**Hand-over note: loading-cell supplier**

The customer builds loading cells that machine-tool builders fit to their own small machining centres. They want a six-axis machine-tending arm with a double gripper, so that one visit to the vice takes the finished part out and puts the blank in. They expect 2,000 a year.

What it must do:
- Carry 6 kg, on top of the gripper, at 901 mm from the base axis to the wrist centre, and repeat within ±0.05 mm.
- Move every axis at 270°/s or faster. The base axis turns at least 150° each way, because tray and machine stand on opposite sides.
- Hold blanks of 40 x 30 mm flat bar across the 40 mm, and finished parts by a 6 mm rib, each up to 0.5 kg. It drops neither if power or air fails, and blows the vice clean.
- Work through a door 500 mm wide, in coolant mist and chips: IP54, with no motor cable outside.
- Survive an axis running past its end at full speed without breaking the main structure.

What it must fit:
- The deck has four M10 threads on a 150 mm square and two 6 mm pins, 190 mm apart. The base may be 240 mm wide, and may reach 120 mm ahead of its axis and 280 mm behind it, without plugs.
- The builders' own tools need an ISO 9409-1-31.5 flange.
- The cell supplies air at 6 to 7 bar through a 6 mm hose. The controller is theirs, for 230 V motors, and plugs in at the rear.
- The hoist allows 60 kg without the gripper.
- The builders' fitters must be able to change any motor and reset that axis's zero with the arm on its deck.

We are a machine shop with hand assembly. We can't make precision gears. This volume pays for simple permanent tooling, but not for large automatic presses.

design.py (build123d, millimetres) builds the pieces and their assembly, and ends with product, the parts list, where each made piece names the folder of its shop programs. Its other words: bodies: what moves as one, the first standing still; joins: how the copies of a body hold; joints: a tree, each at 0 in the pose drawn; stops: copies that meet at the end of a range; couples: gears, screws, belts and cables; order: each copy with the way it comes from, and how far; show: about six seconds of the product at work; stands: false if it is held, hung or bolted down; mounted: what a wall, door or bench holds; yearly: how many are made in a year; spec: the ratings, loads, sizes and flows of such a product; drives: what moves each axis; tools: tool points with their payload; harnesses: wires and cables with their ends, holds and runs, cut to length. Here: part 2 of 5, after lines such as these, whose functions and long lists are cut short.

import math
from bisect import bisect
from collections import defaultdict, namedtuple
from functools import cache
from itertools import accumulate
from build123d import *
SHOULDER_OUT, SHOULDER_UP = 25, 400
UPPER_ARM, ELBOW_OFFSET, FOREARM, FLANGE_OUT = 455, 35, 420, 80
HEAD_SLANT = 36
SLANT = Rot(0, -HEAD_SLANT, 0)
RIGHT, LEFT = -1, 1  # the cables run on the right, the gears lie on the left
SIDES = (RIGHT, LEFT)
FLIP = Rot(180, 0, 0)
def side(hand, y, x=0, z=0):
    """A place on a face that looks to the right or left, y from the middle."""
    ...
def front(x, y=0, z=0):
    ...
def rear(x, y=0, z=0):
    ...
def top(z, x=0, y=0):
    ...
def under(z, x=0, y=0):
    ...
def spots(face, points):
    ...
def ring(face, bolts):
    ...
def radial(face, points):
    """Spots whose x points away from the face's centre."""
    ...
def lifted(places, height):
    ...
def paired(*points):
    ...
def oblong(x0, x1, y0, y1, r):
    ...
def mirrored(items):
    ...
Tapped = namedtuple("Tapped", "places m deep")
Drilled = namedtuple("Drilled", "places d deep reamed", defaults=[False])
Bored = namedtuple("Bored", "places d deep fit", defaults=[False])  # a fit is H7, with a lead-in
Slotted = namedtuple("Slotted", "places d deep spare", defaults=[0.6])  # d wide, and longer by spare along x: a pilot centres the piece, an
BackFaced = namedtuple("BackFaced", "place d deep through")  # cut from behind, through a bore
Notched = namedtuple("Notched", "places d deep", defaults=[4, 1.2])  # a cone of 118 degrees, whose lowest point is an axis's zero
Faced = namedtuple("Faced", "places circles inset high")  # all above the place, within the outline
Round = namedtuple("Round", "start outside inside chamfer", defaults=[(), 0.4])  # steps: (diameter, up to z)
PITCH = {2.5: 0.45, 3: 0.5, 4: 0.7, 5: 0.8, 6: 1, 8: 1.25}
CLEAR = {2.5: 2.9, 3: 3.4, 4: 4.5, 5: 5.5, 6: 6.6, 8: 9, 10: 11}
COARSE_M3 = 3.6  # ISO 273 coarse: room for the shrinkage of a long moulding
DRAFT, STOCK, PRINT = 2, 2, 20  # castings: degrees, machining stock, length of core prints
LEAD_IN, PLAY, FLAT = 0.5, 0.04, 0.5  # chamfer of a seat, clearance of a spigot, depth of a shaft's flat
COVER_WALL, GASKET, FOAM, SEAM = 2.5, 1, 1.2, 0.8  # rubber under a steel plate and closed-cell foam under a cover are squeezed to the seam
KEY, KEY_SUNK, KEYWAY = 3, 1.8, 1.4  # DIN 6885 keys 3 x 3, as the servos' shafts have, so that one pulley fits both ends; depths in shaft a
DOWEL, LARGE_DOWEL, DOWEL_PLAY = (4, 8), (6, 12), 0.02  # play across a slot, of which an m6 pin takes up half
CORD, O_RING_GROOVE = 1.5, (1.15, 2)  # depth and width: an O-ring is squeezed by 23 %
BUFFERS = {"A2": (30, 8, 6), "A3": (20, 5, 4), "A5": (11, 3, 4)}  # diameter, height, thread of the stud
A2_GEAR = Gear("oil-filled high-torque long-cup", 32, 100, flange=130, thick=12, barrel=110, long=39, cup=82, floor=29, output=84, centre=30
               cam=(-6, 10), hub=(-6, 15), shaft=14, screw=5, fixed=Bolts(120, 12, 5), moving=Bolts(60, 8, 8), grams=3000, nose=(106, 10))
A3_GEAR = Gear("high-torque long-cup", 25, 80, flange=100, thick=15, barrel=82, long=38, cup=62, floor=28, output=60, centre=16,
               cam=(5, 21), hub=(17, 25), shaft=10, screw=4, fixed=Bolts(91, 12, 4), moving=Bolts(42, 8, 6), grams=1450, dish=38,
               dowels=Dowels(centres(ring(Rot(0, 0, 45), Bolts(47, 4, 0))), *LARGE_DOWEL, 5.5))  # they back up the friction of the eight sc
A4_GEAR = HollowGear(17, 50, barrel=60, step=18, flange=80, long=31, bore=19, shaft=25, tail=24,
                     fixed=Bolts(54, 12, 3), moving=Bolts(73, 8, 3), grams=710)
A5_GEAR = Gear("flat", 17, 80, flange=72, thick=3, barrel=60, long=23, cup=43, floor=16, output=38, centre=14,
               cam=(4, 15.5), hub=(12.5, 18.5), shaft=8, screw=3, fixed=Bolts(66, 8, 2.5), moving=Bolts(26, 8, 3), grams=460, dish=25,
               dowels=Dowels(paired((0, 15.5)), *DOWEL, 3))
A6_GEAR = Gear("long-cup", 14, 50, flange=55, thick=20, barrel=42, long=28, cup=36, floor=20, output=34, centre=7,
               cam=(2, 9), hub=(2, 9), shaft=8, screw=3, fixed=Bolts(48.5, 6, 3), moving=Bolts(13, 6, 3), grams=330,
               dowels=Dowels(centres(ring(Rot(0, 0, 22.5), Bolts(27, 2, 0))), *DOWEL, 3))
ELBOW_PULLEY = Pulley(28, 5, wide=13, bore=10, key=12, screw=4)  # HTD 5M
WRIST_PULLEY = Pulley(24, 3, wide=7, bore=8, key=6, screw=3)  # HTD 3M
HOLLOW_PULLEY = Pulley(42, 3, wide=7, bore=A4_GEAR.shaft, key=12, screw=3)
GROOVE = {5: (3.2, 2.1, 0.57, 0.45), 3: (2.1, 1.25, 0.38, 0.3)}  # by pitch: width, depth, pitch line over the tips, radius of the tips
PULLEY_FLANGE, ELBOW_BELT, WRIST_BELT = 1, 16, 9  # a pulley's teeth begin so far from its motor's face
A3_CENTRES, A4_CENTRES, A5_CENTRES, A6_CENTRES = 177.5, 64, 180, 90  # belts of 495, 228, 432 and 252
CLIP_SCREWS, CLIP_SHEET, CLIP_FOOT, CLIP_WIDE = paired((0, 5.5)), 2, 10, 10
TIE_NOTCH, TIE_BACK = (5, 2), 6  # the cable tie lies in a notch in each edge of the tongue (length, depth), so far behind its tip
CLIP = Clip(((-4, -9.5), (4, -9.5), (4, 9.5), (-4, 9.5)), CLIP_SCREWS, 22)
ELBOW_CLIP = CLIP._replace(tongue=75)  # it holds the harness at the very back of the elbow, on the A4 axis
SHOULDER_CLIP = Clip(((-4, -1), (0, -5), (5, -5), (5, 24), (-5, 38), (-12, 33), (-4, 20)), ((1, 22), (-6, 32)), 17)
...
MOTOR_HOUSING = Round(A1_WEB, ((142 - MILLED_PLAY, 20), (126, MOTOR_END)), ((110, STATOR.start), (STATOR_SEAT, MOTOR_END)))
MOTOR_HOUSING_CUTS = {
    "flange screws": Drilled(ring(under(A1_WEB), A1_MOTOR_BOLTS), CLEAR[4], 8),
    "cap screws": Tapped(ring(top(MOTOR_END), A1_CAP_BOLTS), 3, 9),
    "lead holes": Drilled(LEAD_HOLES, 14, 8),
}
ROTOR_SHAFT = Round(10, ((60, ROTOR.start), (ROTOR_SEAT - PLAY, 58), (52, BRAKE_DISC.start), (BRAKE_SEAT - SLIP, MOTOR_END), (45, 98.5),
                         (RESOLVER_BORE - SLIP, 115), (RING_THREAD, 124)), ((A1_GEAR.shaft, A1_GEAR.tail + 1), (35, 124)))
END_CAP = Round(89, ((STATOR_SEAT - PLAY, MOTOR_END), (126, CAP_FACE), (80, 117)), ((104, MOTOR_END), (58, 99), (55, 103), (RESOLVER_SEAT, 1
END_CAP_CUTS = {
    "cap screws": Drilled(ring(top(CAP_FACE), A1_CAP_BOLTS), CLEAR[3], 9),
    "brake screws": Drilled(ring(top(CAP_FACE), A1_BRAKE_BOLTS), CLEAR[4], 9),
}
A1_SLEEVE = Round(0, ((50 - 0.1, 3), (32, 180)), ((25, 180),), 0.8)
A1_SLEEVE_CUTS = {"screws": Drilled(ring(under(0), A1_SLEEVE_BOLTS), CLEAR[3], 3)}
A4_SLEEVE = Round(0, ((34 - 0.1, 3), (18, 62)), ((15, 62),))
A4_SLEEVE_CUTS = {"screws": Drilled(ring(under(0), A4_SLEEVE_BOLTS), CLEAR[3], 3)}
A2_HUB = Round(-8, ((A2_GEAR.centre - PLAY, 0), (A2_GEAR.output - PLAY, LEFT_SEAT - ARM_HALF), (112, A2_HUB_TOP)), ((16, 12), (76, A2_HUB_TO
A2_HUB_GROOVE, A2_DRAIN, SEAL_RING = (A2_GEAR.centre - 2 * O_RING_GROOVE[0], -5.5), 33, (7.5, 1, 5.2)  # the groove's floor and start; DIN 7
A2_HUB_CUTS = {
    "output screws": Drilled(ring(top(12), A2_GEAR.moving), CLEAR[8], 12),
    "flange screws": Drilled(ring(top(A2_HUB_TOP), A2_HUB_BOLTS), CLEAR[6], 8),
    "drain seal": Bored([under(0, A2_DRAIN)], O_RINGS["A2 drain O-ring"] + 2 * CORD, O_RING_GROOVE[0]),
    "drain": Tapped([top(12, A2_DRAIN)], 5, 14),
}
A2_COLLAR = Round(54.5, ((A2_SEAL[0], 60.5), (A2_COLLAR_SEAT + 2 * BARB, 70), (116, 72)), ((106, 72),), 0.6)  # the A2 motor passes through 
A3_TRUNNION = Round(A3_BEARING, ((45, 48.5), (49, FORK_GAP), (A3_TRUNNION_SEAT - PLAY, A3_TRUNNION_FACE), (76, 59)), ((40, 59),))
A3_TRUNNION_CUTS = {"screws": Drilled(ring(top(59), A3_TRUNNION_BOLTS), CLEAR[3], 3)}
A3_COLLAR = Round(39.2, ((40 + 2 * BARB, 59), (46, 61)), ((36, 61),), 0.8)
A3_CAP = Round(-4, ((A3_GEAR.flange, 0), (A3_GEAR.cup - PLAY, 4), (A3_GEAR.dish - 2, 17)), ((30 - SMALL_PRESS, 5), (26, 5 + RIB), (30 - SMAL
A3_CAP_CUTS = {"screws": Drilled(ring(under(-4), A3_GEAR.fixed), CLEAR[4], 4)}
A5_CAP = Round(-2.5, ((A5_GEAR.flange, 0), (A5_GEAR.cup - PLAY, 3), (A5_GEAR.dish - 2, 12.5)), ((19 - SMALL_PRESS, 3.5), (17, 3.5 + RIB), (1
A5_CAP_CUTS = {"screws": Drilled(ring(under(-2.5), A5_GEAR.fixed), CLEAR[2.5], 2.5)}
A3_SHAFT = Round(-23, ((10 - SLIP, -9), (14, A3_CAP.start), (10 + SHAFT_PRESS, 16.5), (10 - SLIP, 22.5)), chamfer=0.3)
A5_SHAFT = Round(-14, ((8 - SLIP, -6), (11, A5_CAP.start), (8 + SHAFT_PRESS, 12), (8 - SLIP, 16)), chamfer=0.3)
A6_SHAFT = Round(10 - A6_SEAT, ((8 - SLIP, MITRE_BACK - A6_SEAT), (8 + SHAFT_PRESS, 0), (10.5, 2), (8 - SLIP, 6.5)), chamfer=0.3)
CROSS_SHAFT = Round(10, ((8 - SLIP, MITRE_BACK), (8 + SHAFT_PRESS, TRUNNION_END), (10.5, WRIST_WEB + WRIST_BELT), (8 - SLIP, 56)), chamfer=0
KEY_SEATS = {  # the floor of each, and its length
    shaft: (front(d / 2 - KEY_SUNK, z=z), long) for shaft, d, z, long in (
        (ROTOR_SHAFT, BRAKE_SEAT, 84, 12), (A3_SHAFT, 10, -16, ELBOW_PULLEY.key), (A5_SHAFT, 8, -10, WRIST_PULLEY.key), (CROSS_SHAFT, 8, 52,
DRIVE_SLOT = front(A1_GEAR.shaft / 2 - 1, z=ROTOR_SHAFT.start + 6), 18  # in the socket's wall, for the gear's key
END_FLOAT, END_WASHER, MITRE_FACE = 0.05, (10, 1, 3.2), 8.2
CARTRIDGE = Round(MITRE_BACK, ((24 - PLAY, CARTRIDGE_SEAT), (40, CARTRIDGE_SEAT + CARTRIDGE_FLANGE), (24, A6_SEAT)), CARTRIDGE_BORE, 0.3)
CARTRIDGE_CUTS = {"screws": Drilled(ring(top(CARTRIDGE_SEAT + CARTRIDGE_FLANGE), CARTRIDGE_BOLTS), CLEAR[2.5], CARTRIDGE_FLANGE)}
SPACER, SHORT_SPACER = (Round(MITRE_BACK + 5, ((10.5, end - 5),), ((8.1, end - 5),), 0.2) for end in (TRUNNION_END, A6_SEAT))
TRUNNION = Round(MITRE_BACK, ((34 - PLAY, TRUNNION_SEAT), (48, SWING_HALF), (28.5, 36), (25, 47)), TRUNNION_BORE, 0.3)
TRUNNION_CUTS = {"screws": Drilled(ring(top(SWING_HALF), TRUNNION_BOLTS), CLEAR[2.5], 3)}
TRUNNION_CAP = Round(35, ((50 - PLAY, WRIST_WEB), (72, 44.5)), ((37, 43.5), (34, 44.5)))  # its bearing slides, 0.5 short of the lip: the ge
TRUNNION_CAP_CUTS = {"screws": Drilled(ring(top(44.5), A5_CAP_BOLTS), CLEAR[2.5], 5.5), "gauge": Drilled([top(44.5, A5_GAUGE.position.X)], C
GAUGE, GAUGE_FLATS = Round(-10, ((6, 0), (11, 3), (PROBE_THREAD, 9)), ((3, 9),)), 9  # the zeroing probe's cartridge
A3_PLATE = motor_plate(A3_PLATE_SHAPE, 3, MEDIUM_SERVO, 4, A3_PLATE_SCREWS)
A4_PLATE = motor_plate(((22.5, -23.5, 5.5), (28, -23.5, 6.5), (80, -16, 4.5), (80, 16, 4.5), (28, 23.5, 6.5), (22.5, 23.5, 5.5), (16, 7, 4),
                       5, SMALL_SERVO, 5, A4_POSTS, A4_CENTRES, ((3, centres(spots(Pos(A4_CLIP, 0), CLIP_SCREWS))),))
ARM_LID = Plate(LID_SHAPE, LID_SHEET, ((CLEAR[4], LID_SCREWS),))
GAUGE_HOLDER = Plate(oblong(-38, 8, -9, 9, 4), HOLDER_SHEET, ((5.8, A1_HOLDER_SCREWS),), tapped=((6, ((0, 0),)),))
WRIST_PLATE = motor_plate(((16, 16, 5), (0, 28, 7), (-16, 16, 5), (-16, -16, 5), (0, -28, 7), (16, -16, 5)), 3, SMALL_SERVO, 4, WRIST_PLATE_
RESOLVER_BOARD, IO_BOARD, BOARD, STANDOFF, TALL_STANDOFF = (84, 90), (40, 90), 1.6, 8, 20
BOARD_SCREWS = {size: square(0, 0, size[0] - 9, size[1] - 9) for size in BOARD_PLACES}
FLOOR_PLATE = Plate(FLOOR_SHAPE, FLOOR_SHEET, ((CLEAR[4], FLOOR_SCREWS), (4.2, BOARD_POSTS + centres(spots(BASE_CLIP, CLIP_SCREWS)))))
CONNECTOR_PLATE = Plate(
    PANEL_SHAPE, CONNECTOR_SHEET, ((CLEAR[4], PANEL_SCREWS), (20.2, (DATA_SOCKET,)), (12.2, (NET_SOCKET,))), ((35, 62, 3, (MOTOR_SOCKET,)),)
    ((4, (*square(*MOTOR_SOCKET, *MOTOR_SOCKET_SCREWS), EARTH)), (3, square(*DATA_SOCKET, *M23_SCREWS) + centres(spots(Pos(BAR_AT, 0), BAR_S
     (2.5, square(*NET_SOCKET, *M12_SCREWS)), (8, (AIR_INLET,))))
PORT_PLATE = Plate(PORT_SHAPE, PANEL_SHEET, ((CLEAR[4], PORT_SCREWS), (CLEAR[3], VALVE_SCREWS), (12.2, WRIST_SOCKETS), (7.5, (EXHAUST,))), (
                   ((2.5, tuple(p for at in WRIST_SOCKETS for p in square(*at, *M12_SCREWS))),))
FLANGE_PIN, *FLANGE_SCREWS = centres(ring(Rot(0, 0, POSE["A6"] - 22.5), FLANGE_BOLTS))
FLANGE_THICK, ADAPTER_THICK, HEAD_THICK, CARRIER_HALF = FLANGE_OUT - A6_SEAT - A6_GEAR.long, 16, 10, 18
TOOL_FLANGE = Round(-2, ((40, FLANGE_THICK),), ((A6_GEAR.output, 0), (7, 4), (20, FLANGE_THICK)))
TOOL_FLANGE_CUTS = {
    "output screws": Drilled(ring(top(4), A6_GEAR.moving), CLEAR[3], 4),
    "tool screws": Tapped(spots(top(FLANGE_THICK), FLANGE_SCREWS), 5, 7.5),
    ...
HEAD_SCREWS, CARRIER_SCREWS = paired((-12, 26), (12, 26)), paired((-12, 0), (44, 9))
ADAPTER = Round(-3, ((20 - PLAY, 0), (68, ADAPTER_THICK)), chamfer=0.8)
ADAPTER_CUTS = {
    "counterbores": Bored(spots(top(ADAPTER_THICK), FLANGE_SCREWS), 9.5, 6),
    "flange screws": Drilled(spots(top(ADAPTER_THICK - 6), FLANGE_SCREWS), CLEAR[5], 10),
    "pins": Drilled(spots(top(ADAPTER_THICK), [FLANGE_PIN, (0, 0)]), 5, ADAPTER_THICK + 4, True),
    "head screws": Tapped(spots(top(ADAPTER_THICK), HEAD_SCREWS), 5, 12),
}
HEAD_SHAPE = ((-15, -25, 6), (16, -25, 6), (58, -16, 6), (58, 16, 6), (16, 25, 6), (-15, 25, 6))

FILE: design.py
HEAD_PLATE_CUTS = {
    "counterbores": Bored(spots(under(0), CARRIER_SCREWS), 9.5, 5.5),
    "screws": Drilled(spots(under(0), CARRIER_SCREWS + HEAD_SCREWS), CLEAR[5], HEAD_THICK + 1),
    "centre pin": Drilled([under(0)], 5, HEAD_THICK + 1, True),
    "outer pin": Slotted(radial(under(0), mirrored([FLANGE_PIN])), 5 + DOWEL_PLAY, HEAD_THICK + 1),
}
Gripper = namedtuple("Gripper", "wide thick high jaw_at jaw stroke finger work screws newtons grams")
# The large gripper takes the blank, flat bar 40 x 30, across its width and against its fingers' steps. The small one takes the finished
# part by the rib that is milled on it, against its fingers' tips. Both bars lie side by side, across the tool
LARGE_GRIPPER = Gripper(96, 42, 42, jaw_at=28, jaw=26, stroke=8, finger=(38, 30, 44), work=40, screws=paired((4, 8)), newtons=330, grams=640)
SMALL_GRIPPER = Gripper(38, 36, 80, jaw_at=13, jaw=10, stroke=3, finger=(14, 28, 58), work=6, screws=paired((0, 8)), newtons=120, grams=300)
JAW_PAD, FINGER_FOOT, FINGER_STEP = 7, 10, 22
WORK_ROOM, GRIP_PAD = 2, (12, 3)  # open, the serrated pads stand so far off the work
THROTTLE = 1  # in the nozzle's line, so that blowing takes less than a tenth off the valves' pressure
CARRIER_FOOT, CARRIER_FRONT, CARRIER_SIDE = FLANGE_OUT + ADAPTER_THICK + HEAD_THICK, 108, -131
LARGE_AT = SLANT * front(CARRIER_FRONT, z=-48)
SMALL_AT = SLANT * front(56, z=CARRIER_SIDE - SMALL_GRIPPER.wide / 2)
# The blow tube is aimed by bending it: it yields to about 60 N at its tip
NOZZLE_AT, NOZZLE, NOZZLE_PATH = SLANT * front(CARRIER_FRONT, z=-120), (6, 1.5, 8), (36, 20, 20, 42)  # tube, wall, bonded end; feed, angle, radius, feed
NOZZLE_TIP = NOZZLE_AT * top(NOZZLE_PATH[0] - NOZZLE[2], -NOZZLE_PATH[2]) * Rot(0, -NOZZLE_PATH[1], 0) * top(NOZZLE_PATH[3], NOZZLE_PATH[2])
HOLDER_SCREWS = (-5.5, 0), (5.5, 0)
HEAD_HOLDER = SLANT * side(RIGHT, CARRIER_HALF, 84, -112) * Rot(0, 0, -18)
NOZZLE_PORT = SLANT * side(LEFT, CARRIER_HALF, 96, -120)
GRIPPER_SCREWS = {LARGE_GRIPPER: spots(top(0), paired((0, 13))),
                  SMALL_GRIPPER: [front(-SMALL_GRIPPER.wide / 2, y, z) for y, z in ((10, 12), (-10, 30))]}
GRIPPER_PORTS = {LARGE_GRIPPER: [side(RIGHT, 21, x, 18) for x in (38, 22)], SMALL_GRIPPER: [side(RIGHT, 18, x, 64) for x in (-11, 4)]}
SWITCH_HOLDER = front(SMALL_GRIPPER.wide / 2, -6, 14)  # the small gripper's jaw switch lies under it
CARRIER_CUTS = {
    "head screws": Tapped(spots(front(CARRIER_FOOT) * FLIP, CARRIER_SCREWS), 5, 9),
    "pin": Drilled([front(CARRIER_FOOT) * FLIP], 5, 8, True),
    "holder screws": Tapped(spots(HEAD_HOLDER, HOLDER_SCREWS), 3, 6.5),
    "air port": Tapped([NOZZLE_PORT], 5, 6),
    "air way": Drilled([NOZZLE_PORT], 3, CARRIER_HALF + 2),
    "gripper screws": Tapped([LARGE_AT * p for p in GRIPPER_SCREWS[LARGE_GRIPPER]] + [SMALL_AT * p for p in GRIPPER_SCREWS[SMALL_GRIPPER]], 4, 10.5),
    "nozzle": Drilled([NOZZLE_AT], 6.1, NOZZLE[2]),
    "nozzle way": Drilled([NOZZLE_AT], 3, 14),
}

# ---------------------------------------------------------------- sensor box and hose holder on the forearm
YOKE_X, YOKE_LONG, YOKE_HALF, YOKE_SHEET, YOKE_RIGHT, YOKE_LEFT = -144, 48, 65, 3, 31, 31
SENSOR_BOX, BOX_SCREWS = (138, 33, 20), ((17, 0), (45, -5))
BOX_AT = side(RIGHT, YOKE_HALF, -175, 33) * Rot(0, 0, 13)
BOX_PORTS = [side(LEFT, SENSOR_BOX[1] / 2, x, 10) for x in (44, 21, -2, -25, -48)]
BOX_TRUNK = front(SENSOR_BOX[0] / 2 + 8, z=SENSOR_BOX[2] / 2)
BOX_LABELS = [top(SENSOR_BOX[2] - 1, x, 4) for x in (26, 2, -22, -46)] + [top(SENSOR_BOX[2] - 1, 56, 10) * Rot(0, 0, 90)]
YOKE_TIE = -42
YOKE_HOLES = *SADDLE_SCREWS, (YOKE_X, YOKE_TIE - 5), (YOKE_X, YOKE_TIE + 5)
YOKE_HOLDER = side(LEFT, YOKE_HALF, YOKE_X, 36) * Rot(0, 0, -80)
YOKE_CUTS = {"box screws": Tapped(spots(BOX_AT, BOX_SCREWS), 3, 4), "holder screws": Tapped(spots(YOKE_HOLDER, HOLDER_SCREWS), 3, 4)}
HOSE_BUNDLE, HOLDER_HIGH, FITTING_HIGH, FITTING_OUT, PLUG_HIGH, PLUG_LONG = 16.5, 19, 10.5, 14, 11, 30


# ---------------------------------------------------------------- shapes that several pieces use
ON, BELOW = (Align.CENTER, Align.CENTER, Align.MIN), (Align.CENTER, Align.CENTER, Align.MAX)
SLOPE = math.tan(math.radians(DRAFT))


def polar(r, angle):
    return Vector(r * math.cos(angle), r * math.sin(angle))


def outline(circles, inset=0):
    """The face inside a band laid anticlockwise round circles (x, y, r); a negative r is a hollow."""
    rounds = [(Vector(x, y), r - inset) for x, y, r in circles]
    pairs = list(zip(rounds, rounds[1:] + rounds[:1]))
    normals = [math.atan2((b - a).Y, (b - a).X) - math.acos((ra - rb) / (b - a).length) for (a, ra), (b, rb) in pairs]
    edges = []
    for ((a, ra), (b, rb)), come, go in zip(pairs, normals[-1:] + normals, normals):
        turn = (go - come) % math.tau if ra > 0 else -((come - go) % math.tau)
        edges.append(Edge.make_three_point_arc(*(a + polar(ra, come + turn * t) for t in (0, 0.5, 1))))
        edges.append(Edge.make_line(a + polar(ra, go), b + polar(rb, go)))
    return Face(Wire(edges))


def squircle(x0, x1, half, n, inset=0):
    """A section between an ellipse (n = 2) and a rectangle, with draft to both sides of y = 0."""
    middle, wide, half = (x0 + x1) / 2, (x1 - x0) / 2 - inset, half - inset
    lean, edges = SLOPE * half * min(n - 2, 1), []
    for way in (1, -1):
        turns = [k * math.pi / 400 for k in range(401)]
        rise = [abs(math.sin(t)) ** (2 / n) if 0 < k < 400 else 0 for k, t in enumerate(turns)]
        fine = [Vector(middle + way * (wide - lean * r) * math.copysign(abs(math.cos(t)) ** (2 / n), math.cos(t)), way * half * r)
                for t, r in zip(turns, rise)]
        run = [0, *accumulate((b - a).length for a, b in zip(fine, fine[1:]))]
        marks = [(bisect(run, run[-1] * k / 12) - 1, run[-1] * k / 12) for k in range(1, 12)]
        points = [fine[0], *(fine[i] + (fine[i + 1] - fine[i]) * ((s - run[i]) / (run[i + 1] - run[i])) for i, s in marks), fine[-1]]
        ends = [Vector(-way * lean, way * end * half).normalized() * (run[-1] / 12) for end in (1, -1)]
        edges.append(Edge.make_spline(points, ends, parameters=list(range(13)), scale=False))
    return Face(Wire(edges))


def sections(rows, place, wall=0, count=16):
    """Evenly spaced sections on smooth curves through rows (z, x0, x1, half width, fullness)."""
    rates = [[(v - u) / (b[0] - a[0]) for u, v in zip(a, b)] for a, b in zip(rows, rows[1:])]
    slopes = [rates[0], *([2 * p * q / (p + q) if p * q > 0 else 0 for p, q in zip(a, b)] for a, b in zip(rates, rates[1:])), rates[-1]]
    rows = [(z, x0 + wall * math.hypot(1, s[1]), x1 - wall * math.hypot(1, s[2]), half - wall, n)
            for (z, x0, x1, half, n), s in zip(rows, slopes)]
    faces = []
    for i in range(count):
        z = rows[0][0] + (rows[-1][0] - rows[0][0]) * i / (count - 1)
        k = min(bisect([row[0] for row in rows], z), len(rows) - 1) - 1
        step = rows[k + 1][0] - rows[k][0]
        t = (z - rows[k][0]) / step
        row = [(1 + 2 * t) * (1 - t) ** 2 * a + t * (1 - t) ** 2 * step * p + t * t * (3 - 2 * t) * b + t * t * (t - 1) * step * q
               for a, b, p, q in zip(rows[k], rows[k + 1], slopes[k], slopes[k + 1])]
        faces.append(place * top(z) * squircle(*row[1:]))
    return faces


def crown(shape, high, edge, inset=0, place=Location(), sweep=90):
    """Sections of a cushion: shape(inset) rises by high and draws in by edge along an ellipse, with draft."""
    turns = [math.radians(sweep * k / 8) for k in range(9)]
    levels = [(high * math.sin(t) / math.sin(turns[-1]), edge * (1 - math.cos(t)) / (1 - math.cos(turns[-1]))) for t in turns]
    return [place * top(z) * shape(inset + SLOPE * z + drawn) for z, drawn in levels]


def cushion(circles, high, edge, inset=0, turn=Location()):
    """A cast body, crowned to both sides of its parting at y = 0."""
    for hand, shape in ((RIGHT, circles), (LEFT, mirrored(circles))):
        loft(crown(lambda by: outline(shape, by), high, edge, inset, turn * side(hand, 0), 78))


def drafted(circles, high, inset=0):
    """A cast body with plain draft to both sides of y = 0; the outline holds at its faces."""
    for hand, shape in ((RIGHT, circles), (LEFT, mirrored(circles))):
        loft([side(hand, 0) * outline(shape, inset - SLOPE * high), side(hand, high) * outline(shape, inset)], ruled=True)


def prism(place, circles, high, inset=0, mode=Mode.ADD):
    extrude(place * outline(circles, inset), high, mode=mode)


def fork(side_view, half, r):
    """The room between two cheeks, which leaves a fillet at the root of each."""
    with BuildPart(mode=Mode.PRIVATE) as room:
        extrude(side_view, half, both=True)
        fillet(room.faces().filter_by(Axis.Y).edges(), r)
    add(room.part)


def posts(places, d, high, mode=Mode.ADD):
    with Locations(*places):
        Cylinder(d / 2, high, align=ON, mode=mode)


def holes(places, d, deep):
    with Locations(*places):
        Cylinder(d / 2, deep, align=BELOW, mode=Mode.SUBTRACT)


def block(x0, x1, y0, y1, z0, z1, mode=Mode.ADD):
    with Locations((x0, y0, z0)):
        Box(x1 - x0, y1 - y0, z1 - z0, align=Align.MIN, mode=mode)


def feather(place, long, high=KEY, mode=Mode.ADD):
    """A round-ended key, or its seat."""
    with BuildSketch(place, mode=Mode.PRIVATE) as plan:
        SlotOverall(long, KEY)
    extrude(plan.sketch, high, mode=mode)


def keyway(bore, start, end):
    block(0, bore / 2 + KEYWAY, -KEY / 2, KEY / 2, start, end, Mode.SUBTRACT)


def core_depth(feature):
    return feature.deep + 2 * PITCH[feature.m]


def hole_profile(feature):
    """Half the section of a round feature, from its mouth down."""
    if isinstance(feature, Tapped):
        r, core = feature.m / 2, (feature.m - PITCH[feature.m]) / 2
        return [(r, 0), (r, -feature.deep), (core, -feature.deep), (core, -core_depth(feature))]
    r = feature.d / 2
    mouth = [(r + LEAD_IN, 0), (r, -LEAD_IN)] if feature[3] is True else [(r, 0)]
    return [*mouth, (r, -feature.deep)]


def machine(features):
    """Cuts the listed features from the part that is being built."""
    for feature in features.values():
        if isinstance(feature, Faced):
            for place in feature.places:
                prism(place, feature.circles, feature.high, feature.inset, Mode.SUBTRACT)
            continue
        if isinstance(feature, Notched):
            with Locations(*lifted(feature.places, -feature.deep)):
                Cone(0, feature.d, 2 * feature.deep, rotation=(0, 0, 45), align=ON, mode=Mode.SUBTRACT)
            continue
        with BuildPart(mode=Mode.PRIVATE) as cutter:
            if isinstance(feature, Slotted):
                with BuildSketch(Plane.XY.offset(-LEAD_IN), mode=Mode.PRIVATE) as slot:
                    SlotCenterToCenter(feature.spare, feature.d)
                extrude(slot.sketch, LEAD_IN - feature.deep)
                extrude(slot.sketch, LEAD_IN, taper=-45)
            else:
                points = hole_profile(feature)
                spun([(0, 0), *points, (0, points[-1][1])])
        with Locations(*([feature.place] if isinstance(feature, BackFaced) else feature.places)):
            add(cutter.part, mode=Mode.SUBTRACT)


def spun(points, mode=Mode.ADD):
    """Revolves the section (r, z) about Z."""
    with BuildSketch(Plane.XZ, mode=Mode.PRIVATE) as half:
        Polygon(*points, align=None)
    revolve(half.sketch, Axis.Z, mode=mode)


# ---------------------------------------------------------------- castings: each is its skin less its core, then machined
@cache
def base_skin():
    with BuildPart() as skin:
        cushion(oblong(BASE_BACK - 18, -30, -14, 172, 14), BOX_HALF, 8)
        loft(sections(BASE_ROWS, Location(), count=22))
        fillet(skin.edges(Select.NEW), 6)
        drafted(oblong(A1_HOLDER.position.X - STOCK, -85, 206, 230, 3), 8)
    return skin.part


@cache
def base_core():
    with BuildPart() as core:
        posts([top(20)], BASE_ROOM, A1_SEAT - A1_WEB - 23)
        prism(rear(-40, z=86), PANEL_SHAPE, 160, 8)
        prism(rear(-190, z=86), PANEL_SHAPE, 40, 13)
        prism(top(-10), ((0, 0, 74), (-72, 80, -32), (-192, 42, 6), (-192, -42, 6), (-72, -80, -32)), 40)
        posts([top(170)], A1_WEB_BORE - 2 * STOCK, 50)
        posts([top(A1_SEAT + A1_SOCKET + STOCK)], A1_WELL, 40)
        posts([top(BASE_TOP + STOCK)], 200, PRINT)
        block(BASE_BACK - STOCK - PRINT, 115, -115, 115, -STOCK - PRINT, -STOCK)
        block(BASE_BACK - STOCK - PRINT, BASE_BACK - STOCK, -80, 80, -10, 185)
    return core.part


@cache
def make_base():
    with BuildPart() as base:
        add(base_skin())
        add(base_core(), mode=Mode.SUBTRACT)
        machine(BASE_CUTS)
    return base.part


@cache
def column_skin():
    with BuildPart() as skin:
        cushion(SHOULDER_COVER.circles, COLUMN_SEAT + STOCK, 3, -7, top(SHOULDER_UP, SHOULDER_OUT) * Rot(0, 90 + CHEEK_LEAN, 0))
        loft(sections(COLUMN_ROWS, Location()))
        fillet(skin.edges(Select.NEW), 8)
        # The pad that thickens the left cheek, with draft
        loft([shoulder(LEFT, y) * outline(SHOULDER_COVER.circles, SLOPE * (y - LEFT_SEAT - STOCK)) for y in (COLUMN_SEAT, LEFT_SEAT + STOCK)], ruled=True)
    return skin.part


def saddle(drop):
    """The room over the column's ridge, in which the upper arm swings."""
    ridge = Vector(SADDLE[0], SADDLE[1] - drop)
    ahead, behind = (ridge + polar(way * 150, math.radians(-slope)) for way, slope in zip((1, -1), SADDLE_SLOPES))
    with BuildSketch(mode=Mode.PRIVATE) as room:
        Polygon(behind, ridge, ahead, (ahead.X, 495), (behind.X, 495), align=None)
        fillet(room.vertices().sort_by_distance(ridge)[0], 40 - drop)
    return room.sketch


@cache
def column_core():
    with BuildPart() as core:
        loft(sections(COLUMN_ROWS, Location(), COLUMN_WALL + 5))
        block(-100, 100, -100, 100, 200, COLUMN_FLOOR, Mode.SUBTRACT)
        block(-100, 100, LEFT_WALL, 100, 200, SHOULDER_UP, Mode.SUBTRACT)
        prism(shoulder(RIGHT, -LEFT_WALL), SHOULDER_COVER.circles, LEFT_WALL + COLUMN_SEAT + PRINT, 6)
        extrude(side(RIGHT, -LEFT_WALL) * saddle(COLUMN_WALL + 1), LEFT_WALL + 70 + STOCK, mode=Mode.SUBTRACT)
        fillet(core.faces().filter_by(Axis.Y).sort_by(Axis.Y)[-1].edges(), 5)
        posts(spots(shoulder(RIGHT, 66), SHOULDER_COVER.screws), 12, 50, Mode.SUBTRACT)
        prism(COLUMN_CLIP * top(-10), oblong(-22, 6, -13, 13, 4), 10 + STOCK, mode=Mode.SUBTRACT)
        posts(lifted([COLUMN_EARTH], -5), 16, 5 + STOCK, Mode.SUBTRACT)
        posts([STOP_ROOT * FLIP], *STOP_BOSS, Mode.SUBTRACT)
        posts(lifted(A2_BUFFERS, -10), 44, 10, Mode.SUBTRACT)
        fork(side(RIGHT, 0) * saddle(0), COLUMN_GAP, CHEEK_FILLET)
        posts(A2_BUFFERS, BUFFERS["A2"][0] + 4, 8)
        posts([shoulder(RIGHT, 50)], A2_COLLAR_SEAT - 2 * STOCK, 30)
        posts([shoulder(LEFT, 50)], A2_GEAR.output - 2 * STOCK, LEFT_SEAT + PRINT - 50)
        posts([under(COLUMN_FOOT - STOCK)], 200, PRINT)
        posts([top(COLUMN_FOOT - 5)], 26, 30)
    return core.part


@cache
def make_column():
    with BuildPart() as column:
        add(column_skin())
        add(column_core(), mode=Mode.SUBTRACT)
        machine(COLUMN_CUTS)
    return column.part

@cache
def upper_arm_skin():
    with BuildPart() as skin:
        cushion(ARM_SHAPE, ARM_HALF - 1, 8)
        drafted(CHEEK_SHAPE, FORK_SEAT + STOCK, -0.5)
        with Locations(*(side(hand, 0) * Rot(0, 0, 180) for hand in SIDES)):
            Cone(HUB_RADIUS, HUB_RADIUS - SLOPE * (ARM_HALF + STOCK), ARM_HALF + STOCK, align=ON)
    return skin.part


@cache
def upper_arm_core():
    with BuildPart() as core:
        cushion(ARM_SHAPE, ARM_HALF - 1 - ARM_WALL, 6, ARM_WALL)
        block(240, 350, -60, 60, -80, 80, Mode.SUBTRACT)
        posts([side(LEFT, A2_SEAT - A2_WEB - STOCK)], 2 * HUB_RADIUS + 2, 60, Mode.SUBTRACT)
        posts([side(RIGHT, A2_WEB + STOCK - A2_SEAT)], 128, 59)
        prism(side(RIGHT, 40), LID_WINDOW, 20 + PRINT)
        posts([side(RIGHT, -FORK_GAP, 279, KNEE[1])], 92, FORK_GAP + 62)
        prism(side(RIGHT, -44), oblong(225, 285, -24, 50, 8), 88)
        prism(side(RIGHT, 56 + STOCK), CHEEK_SHAPE, 14 + PRINT, 6)
        prism(side(LEFT, FORK_WEB + STOCK), mirrored(CHEEK_SHAPE), 12 + PRINT, 6)
        prism(A3_MOTOR * top(-A3_PADS), oblong(-16, 16, -50, 50, 3), A3_PADS + STOCK, mode=Mode.SUBTRACT)
        prism(A3_MOTOR * top(-23), oblong(-33, 38, -32, 32, 10), 30)
        for fold, flat in zip(FOLDS, ROOT_FLATS):
            prism(fold * under(flat + SWEEP_WALL), oblong(60, 210, 1 - FORK_WEB, FORK_WEB - 1, 1), 20, mode=Mode.SUBTRACT)
            prism(fold * side(RIGHT, -100), oblong(SWEEP_NECK[1] - SWEEP_WALL, 140, -6, 49, 6), 200, mode=Mode.SUBTRACT)  # backs the hollow in each cheek
        posts(lifted([A3_GAUGE], -4), 14, 4 + STOCK, Mode.SUBTRACT)
        posts(lifted([A3_STOP], FORK_WEB - FORK_SEAT), A3_STOP_BOSS, 50, Mode.SUBTRACT)
        posts(lifted(ARM_CUTS["cover screws"].places, -16), 12, 50, Mode.SUBTRACT)
        posts(lifted(ARM_CUTS["lid screws"].places, -15), 13, 12, Mode.SUBTRACT)
        prism(ARM_CLIPS[0] * top(-9), oblong(-24, 6, -24, 24, 4), 12, mode=Mode.SUBTRACT)
        prism(ARM_CLIPS[1] * top(-9), oblong(-5, 5, -10, 10, 4), 9 + STOCK, mode=Mode.SUBTRACT)
        posts([side(RIGHT, 40)], 108 - 2 * STOCK, 20 + PRINT)
        posts([side(LEFT, 0)], 66, 40)  # the web is cast wide, to carry gate and risers
        posts([side(LEFT, A2_SEAT + STOCK)], A2_GEAR.flange - 2 * STOCK, A2_GEAR.long + PRINT)
        posts([side(RIGHT, 40, UPPER_ARM)], 60 - 2 * STOCK, 25)
        posts([side(LEFT, 40, UPPER_ARM)], A3_GEAR.barrel - 2 * STOCK, 25)
        with BuildSketch(Plane.XZ, mode=Mode.PRIVATE) as between:
            with Locations((420, 0)):
                Rectangle(245, 180)
            with Locations(ROOT):
                Circle(ROOT_RADIUS, mode=Mode.SUBTRACT)
            with Locations((UPPER_ARM, 0)):
                Circle(56, mode=Mode.SUBTRACT)
        fork(between.sketch, FORK_ROOM, 3)
        for fold, flat, (start, stop) in zip(FOLDS, ROOT_FLATS, ((60, 160), (110, 235))):
            corners = [(fold * top(z, x)).position for x, z in ((start, 45), (stop, 45), (stop, flat), (start, flat))]
            with BuildSketch(Plane.XZ, mode=Mode.PRIVATE) as over_flat:
                Polygon(*((p.X, p.Z) for p in corners), align=None)
            fork(over_flat.sketch, FORK_ROOM, 3)
        with BuildPart(mode=Mode.PRIVATE) as swept:
            neck, start, full = SWEEP_NECK
            spun([(0, start), (neck, start), (SWEEP - 0.1, full), (SWEEP - 0.1, 135), (0, 135)])
        with Locations(*(fold * front(0) for fold in FOLDS)):
            add(swept.part)
        posts([side(RIGHT, -FORK_GAP, UPPER_ARM)], 120, 2 * FORK_GAP)
        posts(lifted([A3_BUFFER], -20), BUFFERS["A3"][0] + 1, 20, Mode.SUBTRACT)
    return core.part


@cache
def make_upper_arm():
    with BuildPart() as arm:
        add(upper_arm_skin())
        add(upper_arm_core(), mode=Mode.SUBTRACT)
        machine(ARM_CUTS)
    return arm.part


ALONG_FOREARM = front(0) * Rot(0, 0, 180)


@cache
def elbow_housing_skin():
    with BuildPart() as skin:
        loft(sections(ELBOW_ROWS, ALONG_FOREARM))
    return skin.part


@cache
def elbow_housing_core():
    with BuildPart() as core:
        loft(sections(ELBOW_ROWS, ALONG_FOREARM, ELBOW_WALL))
        block(A4_SEAT - A4_WEB - STOCK, 120, -60, 60, -80, 100, Mode.SUBTRACT)
        posts([side(LEFT, A3_SEAT - A3_WEB - STOCK)], 94, 30, Mode.SUBTRACT)
        posts([side(RIGHT, ELBOW_HALF - 8)], 68, 10, Mode.SUBTRACT)
        posts(lifted(ELBOW_CUTS["cover screws"].places, -14), 12, 30, Mode.SUBTRACT)
        posts([side(RIGHT, 30)], 54 - 2 * STOCK, 17 + PRINT)
        posts(lifted([A4_AXIS], -15), 45 - 2 * STOCK, 25)
        posts(lifted([A4_AXIS], 3 + STOCK), A4_GEAR.flange - STOCK, 30)
        block(ELBOW_NOSE + STOCK, ELBOW_NOSE + STOCK + PRINT, -58, 58, -28, 96)
        block(ELBOW_BACK - STOCK - PRINT, ELBOW_BACK - STOCK, -58, 58, -78, 82)
    return core.part


@cache
def make_elbow_housing():
    with BuildPart() as elbow:
        add(elbow_housing_skin())
        add(elbow_housing_core(), mode=Mode.SUBTRACT)
        machine(ELBOW_CUTS)
    return elbow.part


@cache
def wrist_body_skin():
    with BuildPart() as skin:
        cushion(WRIST_SHAPE, WRIST_SEAT + STOCK, 3, -4.5)
        drafted(oblong(-305, -118, 40, WRIST_TOP + 1, 6), 32)
        with Locations(front(WRIST_BACK - 8)):
            Cone(WRIST_NECK - 8 * WRIST_FLARE, WRIST_NECK + 392 * WRIST_FLARE, 400, align=ON, mode=Mode.INTERSECT)
    return skin.part


@cache
def wrist_body_core():
    with BuildPart() as core:
        prism(side(RIGHT, -WRIST_SEAT - PRINT), WRIST_SHAPE, 2 * (WRIST_SEAT + PRINT), 3.5)
        block(-440, WRIST_BACK + WRIST_WALL, -80, 80, -70, 70, Mode.SUBTRACT)
        for hand in SIDES:
            prism(side(hand, WRIST_GAP), oblong(-213, 70, -60, 60, 4), WRIST_WEB + STOCK - WRIST_GAP, mode=Mode.SUBTRACT)
            prism(side(hand, WRIST_SEAT - 4), oblong(COVER_JOINT - 6, COVER_JOINT + 6, -60, 60, 4), 30, mode=Mode.SUBTRACT)
        posts(lifted(WRIST_CUTS["cover screws"].places, -12), 9, 40, Mode.SUBTRACT)
        extrude(fork_room(WRIST_ROOT_RADIUS - 7, -95), WRIST_GAP + 1, both=True, mode=Mode.SUBTRACT)
        prism(side(RIGHT, -50), oblong(-225, -65, -22.5, 22.5, 6), 100)
        fork(fork_room(WRIST_ROOT_RADIUS, -84), WRIST_GAP, 3)
        posts([side(LEFT, 25)], A5_GEAR.barrel - 2 * STOCK, 20)
        posts([side(RIGHT, 25)], 50 - 2 * STOCK, 20)
        prism(PORTS * top(-20), oblong(-43, 42, -18, 18, 4), 20 + PRINT)
        block(WRIST_BACK - STOCK - PRINT, WRIST_BACK - STOCK, -58, 58, -64, 64)
        posts([front(WRIST_BACK - 5)], 18 - 2 * STOCK, 25)
    return core.part


def fork_room(radius, start):
    """Side view of the room in front of the wrist body's round end."""
    with BuildSketch(Plane.XZ, mode=Mode.PRIVATE) as room:
        with Locations((start, 0)):
            Rectangle(150, 140, align=(Align.MIN, Align.CENTER))
        with Locations((WRIST_ROOT, 0)):
            Circle(radius, mode=Mode.SUBTRACT)
    return room.sketch


@cache
def make_wrist_body():
    with BuildPart() as wrist:
        add(wrist_body_skin())
        add(wrist_body_core(), mode=Mode.SUBTRACT)
        machine(WRIST_CUTS)
    return wrist.part


@cache
def swing_housing_skin():
    with BuildPart() as skin:
        with Locations(*(side(hand, 0) * Rot(0, 0, 180) for hand in SIDES)):
            Cone(SWING_RADIUS, SWING_RADIUS - SLOPE * SWING_HALF, SWING_HALF, align=ON)
        rims = skin.edges().filter_by(GeomType.CIRCLE).group_by(Axis.Y)
        fillet(rims[0] + rims[-1], 2)
        posts([front(0)], SWING_NOSE, SWING_FRONT + 10)
    return skin.part


@cache
def swing_housing_core():
    with BuildPart() as core:
        posts([side(RIGHT, A5_WEB + STOCK - A5_SEAT)], 34 - 2 * STOCK, 44 + PRINT)
        posts([side(RIGHT, -8)], 56, 25)
        posts([front(0)], 24 - 2 * STOCK, 60)
        posts([front(SWING_FRONT + STOCK)], 70, PRINT)
    return core.part


@cache
def make_swing_housing():
    with BuildPart() as swing:
        add(swing_housing_skin())
        add(swing_housing_core(), mode=Mode.SUBTRACT)
        machine(SWING_CUTS)
    return swing.part


# ---------------------------------------------------------------- moulded covers and their gaskets
def cover_shape(cover, inset):
    return outline(cover.circles, inset) if cover.circles else squircle(*REAR_FACE, inset)


def clipped(cover, inset):
    """Plan of a cover between its ends; a wedge loses the corners of its thin end."""
    (x0, x1), corner = cover.ends, 12 if cover.low else 0
    with BuildSketch(mode=Mode.PRIVATE) as plan:
        Polygon((x1, -56), (x1, 56), (x0 + corner, 56), *([(x0, 26), (x0, -26)] if corner else []), (x0 + corner, -56), align=None)
        if inset:
            offset(amount=-inset)
    return plan.sketch


def cover_body(cover, wall):
    """The cover's dome, wall under its outside."""
    loft(crown(lambda by: cover_shape(cover, by), cover.high - wall, cover.edge - wall, wall))
    if cover.ends:
        x0, x1 = cover.ends[0] + wall, cover.ends[1] - wall
        z0, z1 = (cover.low - 0.85 * wall, cover.high - 0.1 - wall) if cover.low else (cover.high + 1, cover.high + 1)
        with BuildSketch(Plane.XZ, mode=Mode.PRIVATE) as length:
            Polygon((x0, -1), (x1, -1), (x1 - SLOPE * (z1 + 1) / 2, z1), (x0 + SLOPE * (z0 + 1) / 2, z0), align=None)
        extrude(length.sketch, 100, both=True, mode=Mode.INTERSECT)
    if cover.low:
        extrude(clipped(cover, wall), cover.high, taper=DRAFT / 2, mode=Mode.INTERSECT)


@cache
def cover_skin(cover):
    with BuildPart() as skin:
        cover_body(cover, 0)
        well, hole = cover.m + 0.2, (COARSE_M3 if cover is WRIST_COVER else CLEAR[cover.m]) / 2
        with Locations(*spots(top(-SEAM), cover.screws)):
            Cylinder(CLEAR[cover.m] / 2 + 1.1, SEAM, align=ON)  # a foot, which stops on the casting
            Cone(hole, hole + SLOPE * cover.high / 2, cover.high + SEAM, align=ON, mode=Mode.SUBTRACT)
        if cover.seat < cover.high:
            with Locations(*spots(top(cover.seat), cover.screws)):
                Cone(well, well + SLOPE * cover.high, cover.high, align=ON, mode=Mode.SUBTRACT)
    return skin.part


@cache
def cover_room(cover):
    with BuildPart() as room:
        cover_body(cover, COVER_WALL)
        if cover.ends:  # the wall at the cross seam runs into the roof with a round of half its thickness, and fully into its two bosses
            seam_wall = room.faces().sort_by_distance((COVER_JOINT, 0, cover.high / 3))[0]
            fillet(seam_wall.edges().sort_by(Axis.Z)[1:], COVER_WALL / 2)
            x, y = min(cover.screws, key=lambda point: abs(point[0] - COVER_JOINT))
            with Locations(*paired((COVER_JOINT, y + 5))):
                Box(2 * abs(x - COVER_JOINT), 10, 2 * cover.high, mode=Mode.SUBTRACT)
        with Locations(*spots(top(-1), cover.screws)):
            Cone(cover.m + 1.3, cover.m + 1.3 + 1.5 * SLOPE * cover.high, cover.high + 1, align=ON, mode=Mode.SUBTRACT)
        if cover is WRIST_COVER:  # a pin cores the corner behind each of those bosses
            with Locations(*paired((x - 3.8, y + 3.8))):
                Cone(0.75, 0.6, 3, align=ON)
    return room.part


def moulded(cover):
    with BuildPart() as shell:
        add(cover_skin(cover))
        add(cover_room(cover), mode=Mode.SUBTRACT)
    return shell.part


def make_shoulder_cover():
    return moulded(SHOULDER_COVER)


def make_right_elbow_cover():
    return moulded(RIGHT_ELBOW_COVER)


def make_left_elbow_cover():
    return moulded(LEFT_ELBOW_COVER)


def make_rear_cover():
    return moulded(REAR_COVER)


def make_wrist_cover():
    return moulded(WRIST_COVER)


def make_valve_cover():
    return moulded(VALVE_COVER)


def gasket_outline(circles, screws, hole, wide, cover=None):
    """A rim with an ear round each screw."""
    shape = (lambda inset: outline(circles, inset)) if circles else (lambda inset: squircle(*REAR_FACE, inset))
    rims = []
    for inset in (0.3, wide):
        with BuildSketch(mode=Mode.PRIVATE) as rim:
            add(shape(inset))
            if cover and cover.ends:
                add(clipped(cover, inset), mode=Mode.INTERSECT)
        rims.append(rim.sketch)
    with BuildSketch(mode=Mode.PRIVATE) as window:
        add(rims[1])
        with Locations(*screws):
            Circle(hole / 2 + 2.5, mode=Mode.SUBTRACT)
    with BuildSketch(mode=Mode.PRIVATE) as flat:
        add(rims[0])
        add(window.sketch, mode=Mode.SUBTRACT)
        with Locations(*screws):
            Circle(hole / 2, mode=Mode.SUBTRACT)
    return flat.sketch


def gasket(circles, screws, hole, wide, thick=GASKET, cover=None):
    with BuildPart() as sheet:
        extrude(gasket_outline(circles, screws, hole, wide, cover), thick, dir=(0, 0, 1))
    return sheet.part


def cover_gasket(cover):
    return gasket(cover.circles, cover.screws, CLEAR[cover.m] + 2.5, cover.m + 1, FOAM, cover)


def make_shoulder_gasket():
    return cover_gasket(SHOULDER_COVER)


def make_right_elbow_gasket():
    return cover_gasket(RIGHT_ELBOW_COVER)


def make_left_elbow_gasket():
    return cover_gasket(LEFT_ELBOW_COVER)


def make_rear_gasket():
    return cover_gasket(REAR_COVER)


def make_wrist_gasket():
    return cover_gasket(WRIST_COVER)


def make_valve_gasket():
    return cover_gasket(VALVE_COVER)


def make_lid_gasket():
    return gasket(LID_SHAPE, LID_SCREWS, LID_WASHER, 5, FOAM)


def make_floor_gasket():
    return gasket(FLOOR_SHAPE, FLOOR_SCREWS, CLEAR[4], 9)


def make_connector_gasket():
    return gasket(PANEL_SHAPE, PANEL_SCREWS, CLEAR[4], 9)


def make_port_gasket():
    return gasket(PORT_SHAPE, PORT_SCREWS, CLEAR[4], 7)


# ---------------------------------------------------------------- turned pieces
def contour(start, steps, chamfer, way):
    """Points (r, z) along a stepped wall, way 1 outside and -1 inside, with its proud corners chamfered."""
    points = []
    for (d, end), before, after in zip(steps, (None, *steps), (*steps[1:], None)):
        for z, other, inward in ((start, before, 1), (end, after, -1)):
            proud = other is None or way * (d - other[0]) > 3 * chamfer
            points += ([(d / 2 - way * chamfer, z), (d / 2, z + inward * chamfer)] if proud else [(d / 2, z)])[::inward]
        start = end
    return points


def stepped(piece, mode=Mode.ADD):
    bore = contour(piece.start, piece.inside, piece.chamfer, -1) or [(0, piece.start), (0, piece.outside[-1][1])]
    spun(contour(piece.start, piece.outside, piece.chamfer, 1) + bore[::-1], mode)


def turned(piece, features={}):
    with BuildPart() as part:
        stepped(piece)
        machine(features)
    return part.part


def flats(shaft):
    """The flat on each end of a shaft that has no key: its distance from the axis, from and to."""
    (d, first), (_, last), (_, end) = shaft.outside[0], *shaft.outside[-2:]
    key = KEY_SEATS[shaft][0].position.Z if shaft in KEY_SEATS else math.inf
    return [((d + SLIP) / 2 - FLAT, z0, z1) for z0, z1 in ((shaft.start, first - 1), (last + 0.5, end)) if not z0 < key < z1]


def end_screw(shaft, gear):
    return {"end screw": Tapped([top(shaft.outside[-1][1])], gear.screw, 2.5 * gear.screw)}


def mitre_screw(shaft):
    return {"mitre screw": Tapped([under(shaft.start)], 3, 7)}


def flatted(shaft, features={}):
    with BuildPart() as part:
        stepped(shaft)
        for x, z0, z1 in flats(shaft):
            block(x, x + 2, -5, 5, z0, z1, Mode.SUBTRACT)
        if shaft in KEY_SEATS:
            feather(*KEY_SEATS[shaft], mode=Mode.SUBTRACT)
        machine(features)
    return part.part


def groove(inner, outer, start, end):
    spun([(inner / 2, start), (outer / 2, start), (outer / 2, end), (inner / 2, end)], Mode.SUBTRACT)


def relief(m, start):
    """The groove in which a thread runs out."""
    groove(m - RELIEF[0], m + 2, start, start + RELIEF[1])


def make_motor_housing():
    return turned(MOTOR_HOUSING, MOTOR_HOUSING_CUTS)


def make_rotor_shaft():
    with BuildPart() as shaft:
        stepped(ROTOR_SHAFT)
        relief(RING_THREAD, ROTOR_SHAFT.outside[-2][1])
        feather(*KEY_SEATS[ROTOR_SHAFT], mode=Mode.SUBTRACT)
        feather(*DRIVE_SLOT, 10, Mode.SUBTRACT)
    return shaft.part


def make_motor_end_cap():
    return turned(END_CAP, END_CAP_CUTS)


def make_stop_pin():
    return turned(STOP_PIN)


def make_a3_stop_pin():
    return turned(A3_STOP_PIN)


def make_stop_block():
    with BuildPart() as stop:
        prism(top(0), STOP_SHAPE, STOP_FOOT)
        prism(top(0), STOP_LUG, STOP_HIGH)
        fillet(stop.edges(Select.NEW), STOP_FILLET)
        machine(STOP_CUTS)
    return stop.part


def make_a1_sleeve():
    return turned(A1_SLEEVE, A1_SLEEVE_CUTS)


def make_a4_sleeve():
    return turned(A4_SLEEVE, A4_SLEEVE_CUTS)


def make_a2_hub():
    floor, start = A2_HUB_GROOVE
    with BuildPart() as hub:
        stepped(A2_HUB)
        groove(floor, A2_GEAR.centre, start, start + O_RING_GROOVE[1])
        machine(A2_HUB_CUTS)
    return hub.part


def collar_seat(collar):
    """Diameter, start and end of the seat between a collar's barb and its flange."""
    start = collar.outside[-3][1] if len(collar.outside) > 2 else collar.start
    barb, end = collar.outside[-2]
    return barb - 2 * BARB + TIGHT, start + 1.5, end


def barbed(collar):
    d, start, end = collar_seat(collar)
    with BuildPart() as part:
        stepped(collar)
        spun([(d / 2, start), (d / 2 + BARB, start), (d / 2 + BARB, end), (d / 2, end)], Mode.SUBTRACT)
    return part.part


def make_a2_collar():
    return barbed(A2_COLLAR)


def make_a3_collar():
    return barbed(A3_COLLAR)


def make_a3_trunnion():
    return turned(A3_TRUNNION, A3_TRUNNION_CUTS)


def make_a3_bearing_cap():
    return turned(A3_CAP, A3_CAP_CUTS)


def make_a5_bearing_cap():
    return turned(A5_CAP, A5_CAP_CUTS)


def make_a3_input_shaft():
    return flatted(A3_SHAFT, end_screw(A3_SHAFT, A3_GEAR))


def make_a5_input_shaft():
    return flatted(A5_SHAFT, end_screw(A5_SHAFT, A5_GEAR))


def make_a6_input_shaft():
    return flatted(A6_SHAFT, end_screw(A6_SHAFT, A6_GEAR) | mitre_screw(A6_SHAFT))


def make_cross_shaft():
    return flatted(CROSS_SHAFT, mitre_screw(CROSS_SHAFT))


def make_bearing_cartridge():
    return turned(CARTRIDGE, CARTRIDGE_CUTS)


def make_bearing_spacer():
    return turned(SPACER)


def make_short_bearing_spacer():
    return turned(SHORT_SPACER)


def make_trunnion():
    return turned(TRUNNION, TRUNNION_CUTS)


def make_trunnion_cap():
    return turned(TRUNNION_CAP, TRUNNION_CAP_CUTS)


def make_zeroing_cartridge():
    with BuildPart() as cartridge:
        stepped(GAUGE)
        (shank, seat), (_, shoulder), _ = GAUGE.outside
        relief(shank, seat - RELIEF[1])
        relief(PROBE_THREAD, shoulder)
        Box(GAUGE_FLATS, 20, 40, mode=Mode.INTERSECT)
    return cartridge.part


def make_tool_flange():
    return turned(TOOL_FLANGE, TOOL_FLANGE_CUTS)


def make_tool_adapter():
    return turned(ADAPTER, ADAPTER_CUTS)


# ---------------------------------------------------------------- belt drives
def tip_radius(pulley):
    return round(pulley.teeth * pulley.pitch / math.tau - GROOVE[pulley.pitch][2], 2)


def pulley_blank(pulley):
    end = pulley.wide + PULLEY_FLANGE
    return Round(0, ((2 * tip_radius(pulley), pulley.wide), (math.ceil(2 * tip_radius(pulley)) + 4, end)), ((pulley.bore, end),), 0.3)


def pulley_screw(pulley):
    """It lies below a groove's root and bears on the key, which carries the torque."""
    r = tip_radius(pulley)
    return Tapped([front(r, z=pulley.wide / 2)], pulley.screw, r - pulley.bore / 2 + 2)


def groove_centres(pulley):
    """Of a groove's round root, and of the rounding that joins it to the tooth's tip."""
    wide, deep, _, tip = GROOVE[pulley.pitch]
    root, crest, apart = tip_radius(pulley) - deep + wide / 2, tip_radius(pulley) - tip, wide / 2 + tip
    return polar(root, 0), polar(crest, math.acos((root ** 2 + crest ** 2 - apart ** 2) / (2 * root * crest)))

def toothed(pulley):
    half, r, (root, tip) = GROOVE[pulley.pitch][0] / 2, tip_radius(pulley), groove_centres(pulley)
    with BuildPart() as wheel:
        stepped(pulley_blank(pulley))
        with BuildSketch(mode=Mode.PRIVATE) as gap:
            with BuildLine():
                flank = TangentArc((root.X - half, 0), root + (tip - root).normalized() * half, tangent=(0, 1))
                rounding = TangentArc(flank @ 1, tip.normalized() * r, tangent=flank % 1)
                Polyline(rounding @ 1, tip.normalized() * (r + 1), (r + 1, 0))
                mirror(about=Plane.XZ)
            make_face()
        with BuildSketch():
            with PolarLocations(0, pulley.teeth):
                add(gap.sketch)
        extrude(amount=pulley.wide, dir=(0, 0, 1), mode=Mode.SUBTRACT)
        keyway(pulley.bore, 0, pulley.wide + PULLEY_FLANGE)
        machine({"set screw": pulley_screw(pulley)})
    return wheel.part


def make_elbow_pulley():
    return toothed(ELBOW_PULLEY)


def make_wrist_pulley():
    return toothed(WRIST_PULLEY)


def make_hollow_pulley():
    return toothed(HOLLOW_PULLEY)


def belt(driven, driver, apart):
    wheels = (0, 0, tip_radius(driven)), (apart, 0, tip_radius(driver))
    with BuildPart() as band:
        with BuildSketch(Plane.XY.offset(0.5)):
            add(outline(wheels, -0.4 * driven.pitch))
            add(outline(wheels), mode=Mode.SUBTRACT)
        extrude(amount=driven.wide - 1)
    return band.part


def make_a3_belt():
    return belt(ELBOW_PULLEY, ELBOW_PULLEY, A3_CENTRES)


def make_a4_belt():
    return belt(HOLLOW_PULLEY, WRIST_PULLEY, A4_CENTRES)


def make_a5_belt():
    return belt(WRIST_PULLEY, WRIST_PULLEY, A5_CENTRES)


def make_a6_belt():
    return belt(WRIST_PULLEY, WRIST_PULLEY, A6_CENTRES)


MITRE_SCREW = Tapped([front(8, z=16.5)], 3, 5)


def make_mitre_gear():
    """Module 1, about the apex of its pitch cone."""
    r = MITRE_TEETH / 2
    back = Plane((r, 0, r), x_dir=(1, 0, -1), z_dir=(1, 0, 1))
    with BuildPart() as gear:
        spun([(4, MITRE_FACE), (6, MITRE_FACE), (7.6, 6.6), (10.7, 9.3), (8, 12), (8, MITRE_BACK - 1), (5.2, MITRE_BACK - 1), (5.2, MITRE_BACK), (4, MITRE_BACK)])
        for size in (0.6, 1.1):
            with BuildSketch(back.offset((size - 1) * r * math.sqrt(2))):
                with BuildLine():
                    flank = ThreePointArc((-1.3 * size, 0.5 * size), (0, 0.84 * size), (1.2 * size, 1.5 * size))
                    other = mirror(flank, Plane.XZ)
                    Line(flank @ 0, other @ 0)
                    Line(flank @ 1, other @ 1)
                make_face()
        gap = loft(ruled=True, mode=Mode.PRIVATE)
        with PolarLocations(0, MITRE_TEETH):
            add(gap, mode=Mode.SUBTRACT)
        machine({"set screw": MITRE_SCREW})
    return gear.part


# ---------------------------------------------------------------- sheet pieces and boards
def plate_outline(plate):
    with BuildSketch(mode=Mode.PRIVATE) as flat:
        add(outline(plate.circles))
        for d, points in plate.holes:
            with Locations(*points):
                Circle(d / 2, mode=Mode.SUBTRACT)
        for long, wide, r, points in plate.slots:
            with Locations(*points):
                if 2 * r == wide:
                    SlotOverall(long, wide, mode=Mode.SUBTRACT)
                else:
                    RectangleRounded(long, wide, r, mode=Mode.SUBTRACT)
    return flat.sketch


def plate_threads(plate):
    return {f"M{m}": Tapped(spots(top(plate.thick), points), m, plate.thick + 2 * PITCH[m]) for m, points in plate.tapped}


def cut_plate(plate):
    with BuildPart() as sheet:
        extrude(plate_outline(plate), plate.thick)
        machine(plate_threads(plate))
    return sheet.part


def make_a3_motor_plate():
    return cut_plate(A3_PLATE)


def make_a4_motor_plate():
    return cut_plate(A4_PLATE)


def make_wrist_motor_plate():
    return cut_plate(WRIST_PLATE)


def make_arm_lid():
    return cut_plate(ARM_LID)


def make_cartridge_holder():
    return cut_plate(GAUGE_HOLDER)


def make_floor_plate():
    return cut_plate(FLOOR_PLATE)


def make_connector_plate():
    return cut_plate(CONNECTOR_PLATE)


def make_port_plate():
    return cut_plate(PORT_PLATE)


def clamp_ring_outline():
    with BuildSketch(mode=Mode.PRIVATE) as flat:
        Circle(CLAMP_RING[0] / 2)
        Circle(CLAMP_RING[1] / 2, mode=Mode.SUBTRACT)
        with Locations(*ring(top(0), A3_GEAR.moving)):
            Circle(CLEAR[A3_GEAR.moving.m] / 2, mode=Mode.SUBTRACT)
    return flat.sketch


def make_a3_clamp_ring():
    with BuildPart() as washer:
        extrude(clamp_ring_outline(), CLAMP_RING[2])
    return washer.part


def tongue_outline(long):
    """The harness is tied into its notches, so that the tie can't walk either way."""
    with BuildSketch(mode=Mode.PRIVATE) as flat:
        Rectangle(long, CLIP_WIDE, align=(Align.MIN, Align.CENTER))
        with Locations(*paired((long - TIE_BACK, CLIP_WIDE / 2))):
            Rectangle(TIE_NOTCH[0], 2 * TIE_NOTCH[1], mode=Mode.SUBTRACT)
        fillet(flat.vertices().sort_by(Axis.X)[2:], 0.8)
    return flat.sketch


def bracket_outline(clip, reach):
    """A foot for two screws, and its tongue."""
    with BuildSketch(mode=Mode.PRIVATE) as flat:
        Polygon(*clip.foot, align=None)
        fillet([v for v in flat.vertices() if abs(v.Y) != CLIP_WIDE / 2], 1.5)
        add(tongue_outline(reach))
        with Locations(*clip.screws):
            Circle(CLEAR[3] / 2, mode=Mode.SUBTRACT)
    return flat.sketch


def make_cable_bracket():
    with BuildPart() as bracket:
        extrude(bracket_outline(CLIP, CLIP_FOOT + CLIP.tongue), CLIP_SHEET)
    return bracket.part


def bent_bracket(clip):
    t = CLIP_SHEET
    with BuildPart() as bracket:
        extrude(bracket_outline(clip, CLIP_FOOT + clip.tongue), t)
        split(bisect_by=Plane.YZ.offset(CLIP_FOOT - 2 * t), keep=Keep.BOTTOM)
        revolve(bracket.faces().sort_by(Axis.X)[-1], Axis((CLIP_FOOT - 2 * t, 0, -t), (0, 1, 0)), 90)
        extrude(front(CLIP_FOOT - t, z=-t) * tongue_outline(clip.tongue - 2 * t), t)
    return bracket.part


def make_angled_cable_bracket():
    return bent_bracket(CLIP)


def make_shoulder_cable_bracket():
    return bent_bracket(SHOULDER_CLIP)


def make_elbow_cable_bracket():
    return bent_bracket(ELBOW_CLIP)


def make_yoke():
    """Carries the sensor box on the right of the forearm and the hose holder on its left."""
    t, roof = YOKE_SHEET, WRIST_TOP + YOKE_SHEET
    with BuildPart() as yoke:
        with BuildSketch(Plane.YZ.offset(YOKE_X)) as section:
            right, left, inner = roof - YOKE_RIGHT, roof - YOKE_LEFT, YOKE_HALF - t
            Polygon((-YOKE_HALF, roof), (-YOKE_HALF, right), (-inner, right), (-inner, WRIST_TOP), (inner, WRIST_TOP), (inner, left),
                    (YOKE_HALF, left), (YOKE_HALF, roof), align=None)
            fillet(section.vertices().filter_by_position(Axis.Y, WRIST_TOP, WRIST_TOP), t)
            fillet(section.vertices().filter_by_position(Axis.Y, roof, roof), 2 * t)
        extrude(amount=YOKE_LONG / 2, both=True)
        holes(spots(top(roof), YOKE_HOLES), CLEAR[4], t)
        machine(YOKE_CUTS)
    return yoke.part


def board(size):
    with BuildPart() as laminate:
        with BuildSketch():
            Rectangle(*size)
            with Locations(*BOARD_SCREWS[size]):
                Circle(1.6, mode=Mode.SUBTRACT)
        extrude(amount=BOARD)
    return laminate.part


def make_resolver_board():
    return board(RESOLVER_BOARD)


def make_io_board():
    return board(IO_BOARD)


# ---------------------------------------------------------------- tool
def make_head_plate():
    with BuildPart() as plate:
        prism(top(0), HEAD_SHAPE, HEAD_THICK)
        machine(HEAD_PLATE_CUTS)
    return plate.part


def carrier_outline():
    turn = math.radians(HEAD_SLANT)
    slanted = [polar(u, turn) + polar(v, turn + math.pi / 2)
               for u, v in ((58, CARRIER_SIDE), (CARRIER_FRONT, CARRIER_SIDE), (CARRIER_FRONT, -20), (CARRIER_FRONT - 7, -20))]
    heel = (CARRIER_FOOT, (CARRIER_FRONT - 7 - CARRIER_FOOT * math.cos(turn)) / math.sin(turn))
    with BuildSketch(Plane.XZ, mode=Mode.PRIVATE) as section:
        Polygon(heel, (CARRIER_FOOT, -62), *slanted, align=None)
        corners = section.vertices().sort_by_distance(heel)
        fillet(corners[1:], 2)
        fillet(section.vertices().sort_by_distance(heel)[0], 9)
    return section.sketch


def make_gripper_carrier():
    with BuildPart() as carrier:
        extrude(carrier_outline(), CARRIER_HALF, both=True)
        machine(CARRIER_CUTS)
        seat = CARRIER_CUTS["nozzle"]
        with Locations(NOZZLE_AT * under(-seat.deep)):  # the nozzle stops on the drill's cone
            Cone(seat.d / 2, 0, 0.3 * seat.d, align=ON, mode=Mode.SUBTRACT)
    return carrier.part


def pad_seat(gripper):
    return rear(gripper.work / 2 + WORK_ROOM + GRIP_PAD[1] - gripper.jaw_at, z=gripper.finger[2] - 9)


def finger_outline(gripper):
    """Set back to the work's width, by a step where there is room for one, else by a ramp."""
    half, long, face = gripper.finger[0] / 2, gripper.finger[2], pad_seat(gripper).position.X
    back, corner = max(half, face + 9), (face, long - FINGER_STEP)
    ramp = 0 if face > -half / 2 else 8
    with BuildSketch(Plane.XZ, mode=Mode.PRIVATE) as section:
        Polygon((-half, 0), (half, 0), (back, 0.5 * long), (back - 0.2 * half, long), (face, long), corner, (-half, corner[1] - ramp), align=None)
        fillet(section.vertices().sort_by_distance(corner)[1:], 1)
        fillet(section.vertices().sort_by_distance(corner)[0], 6.5)
    return section.sketch
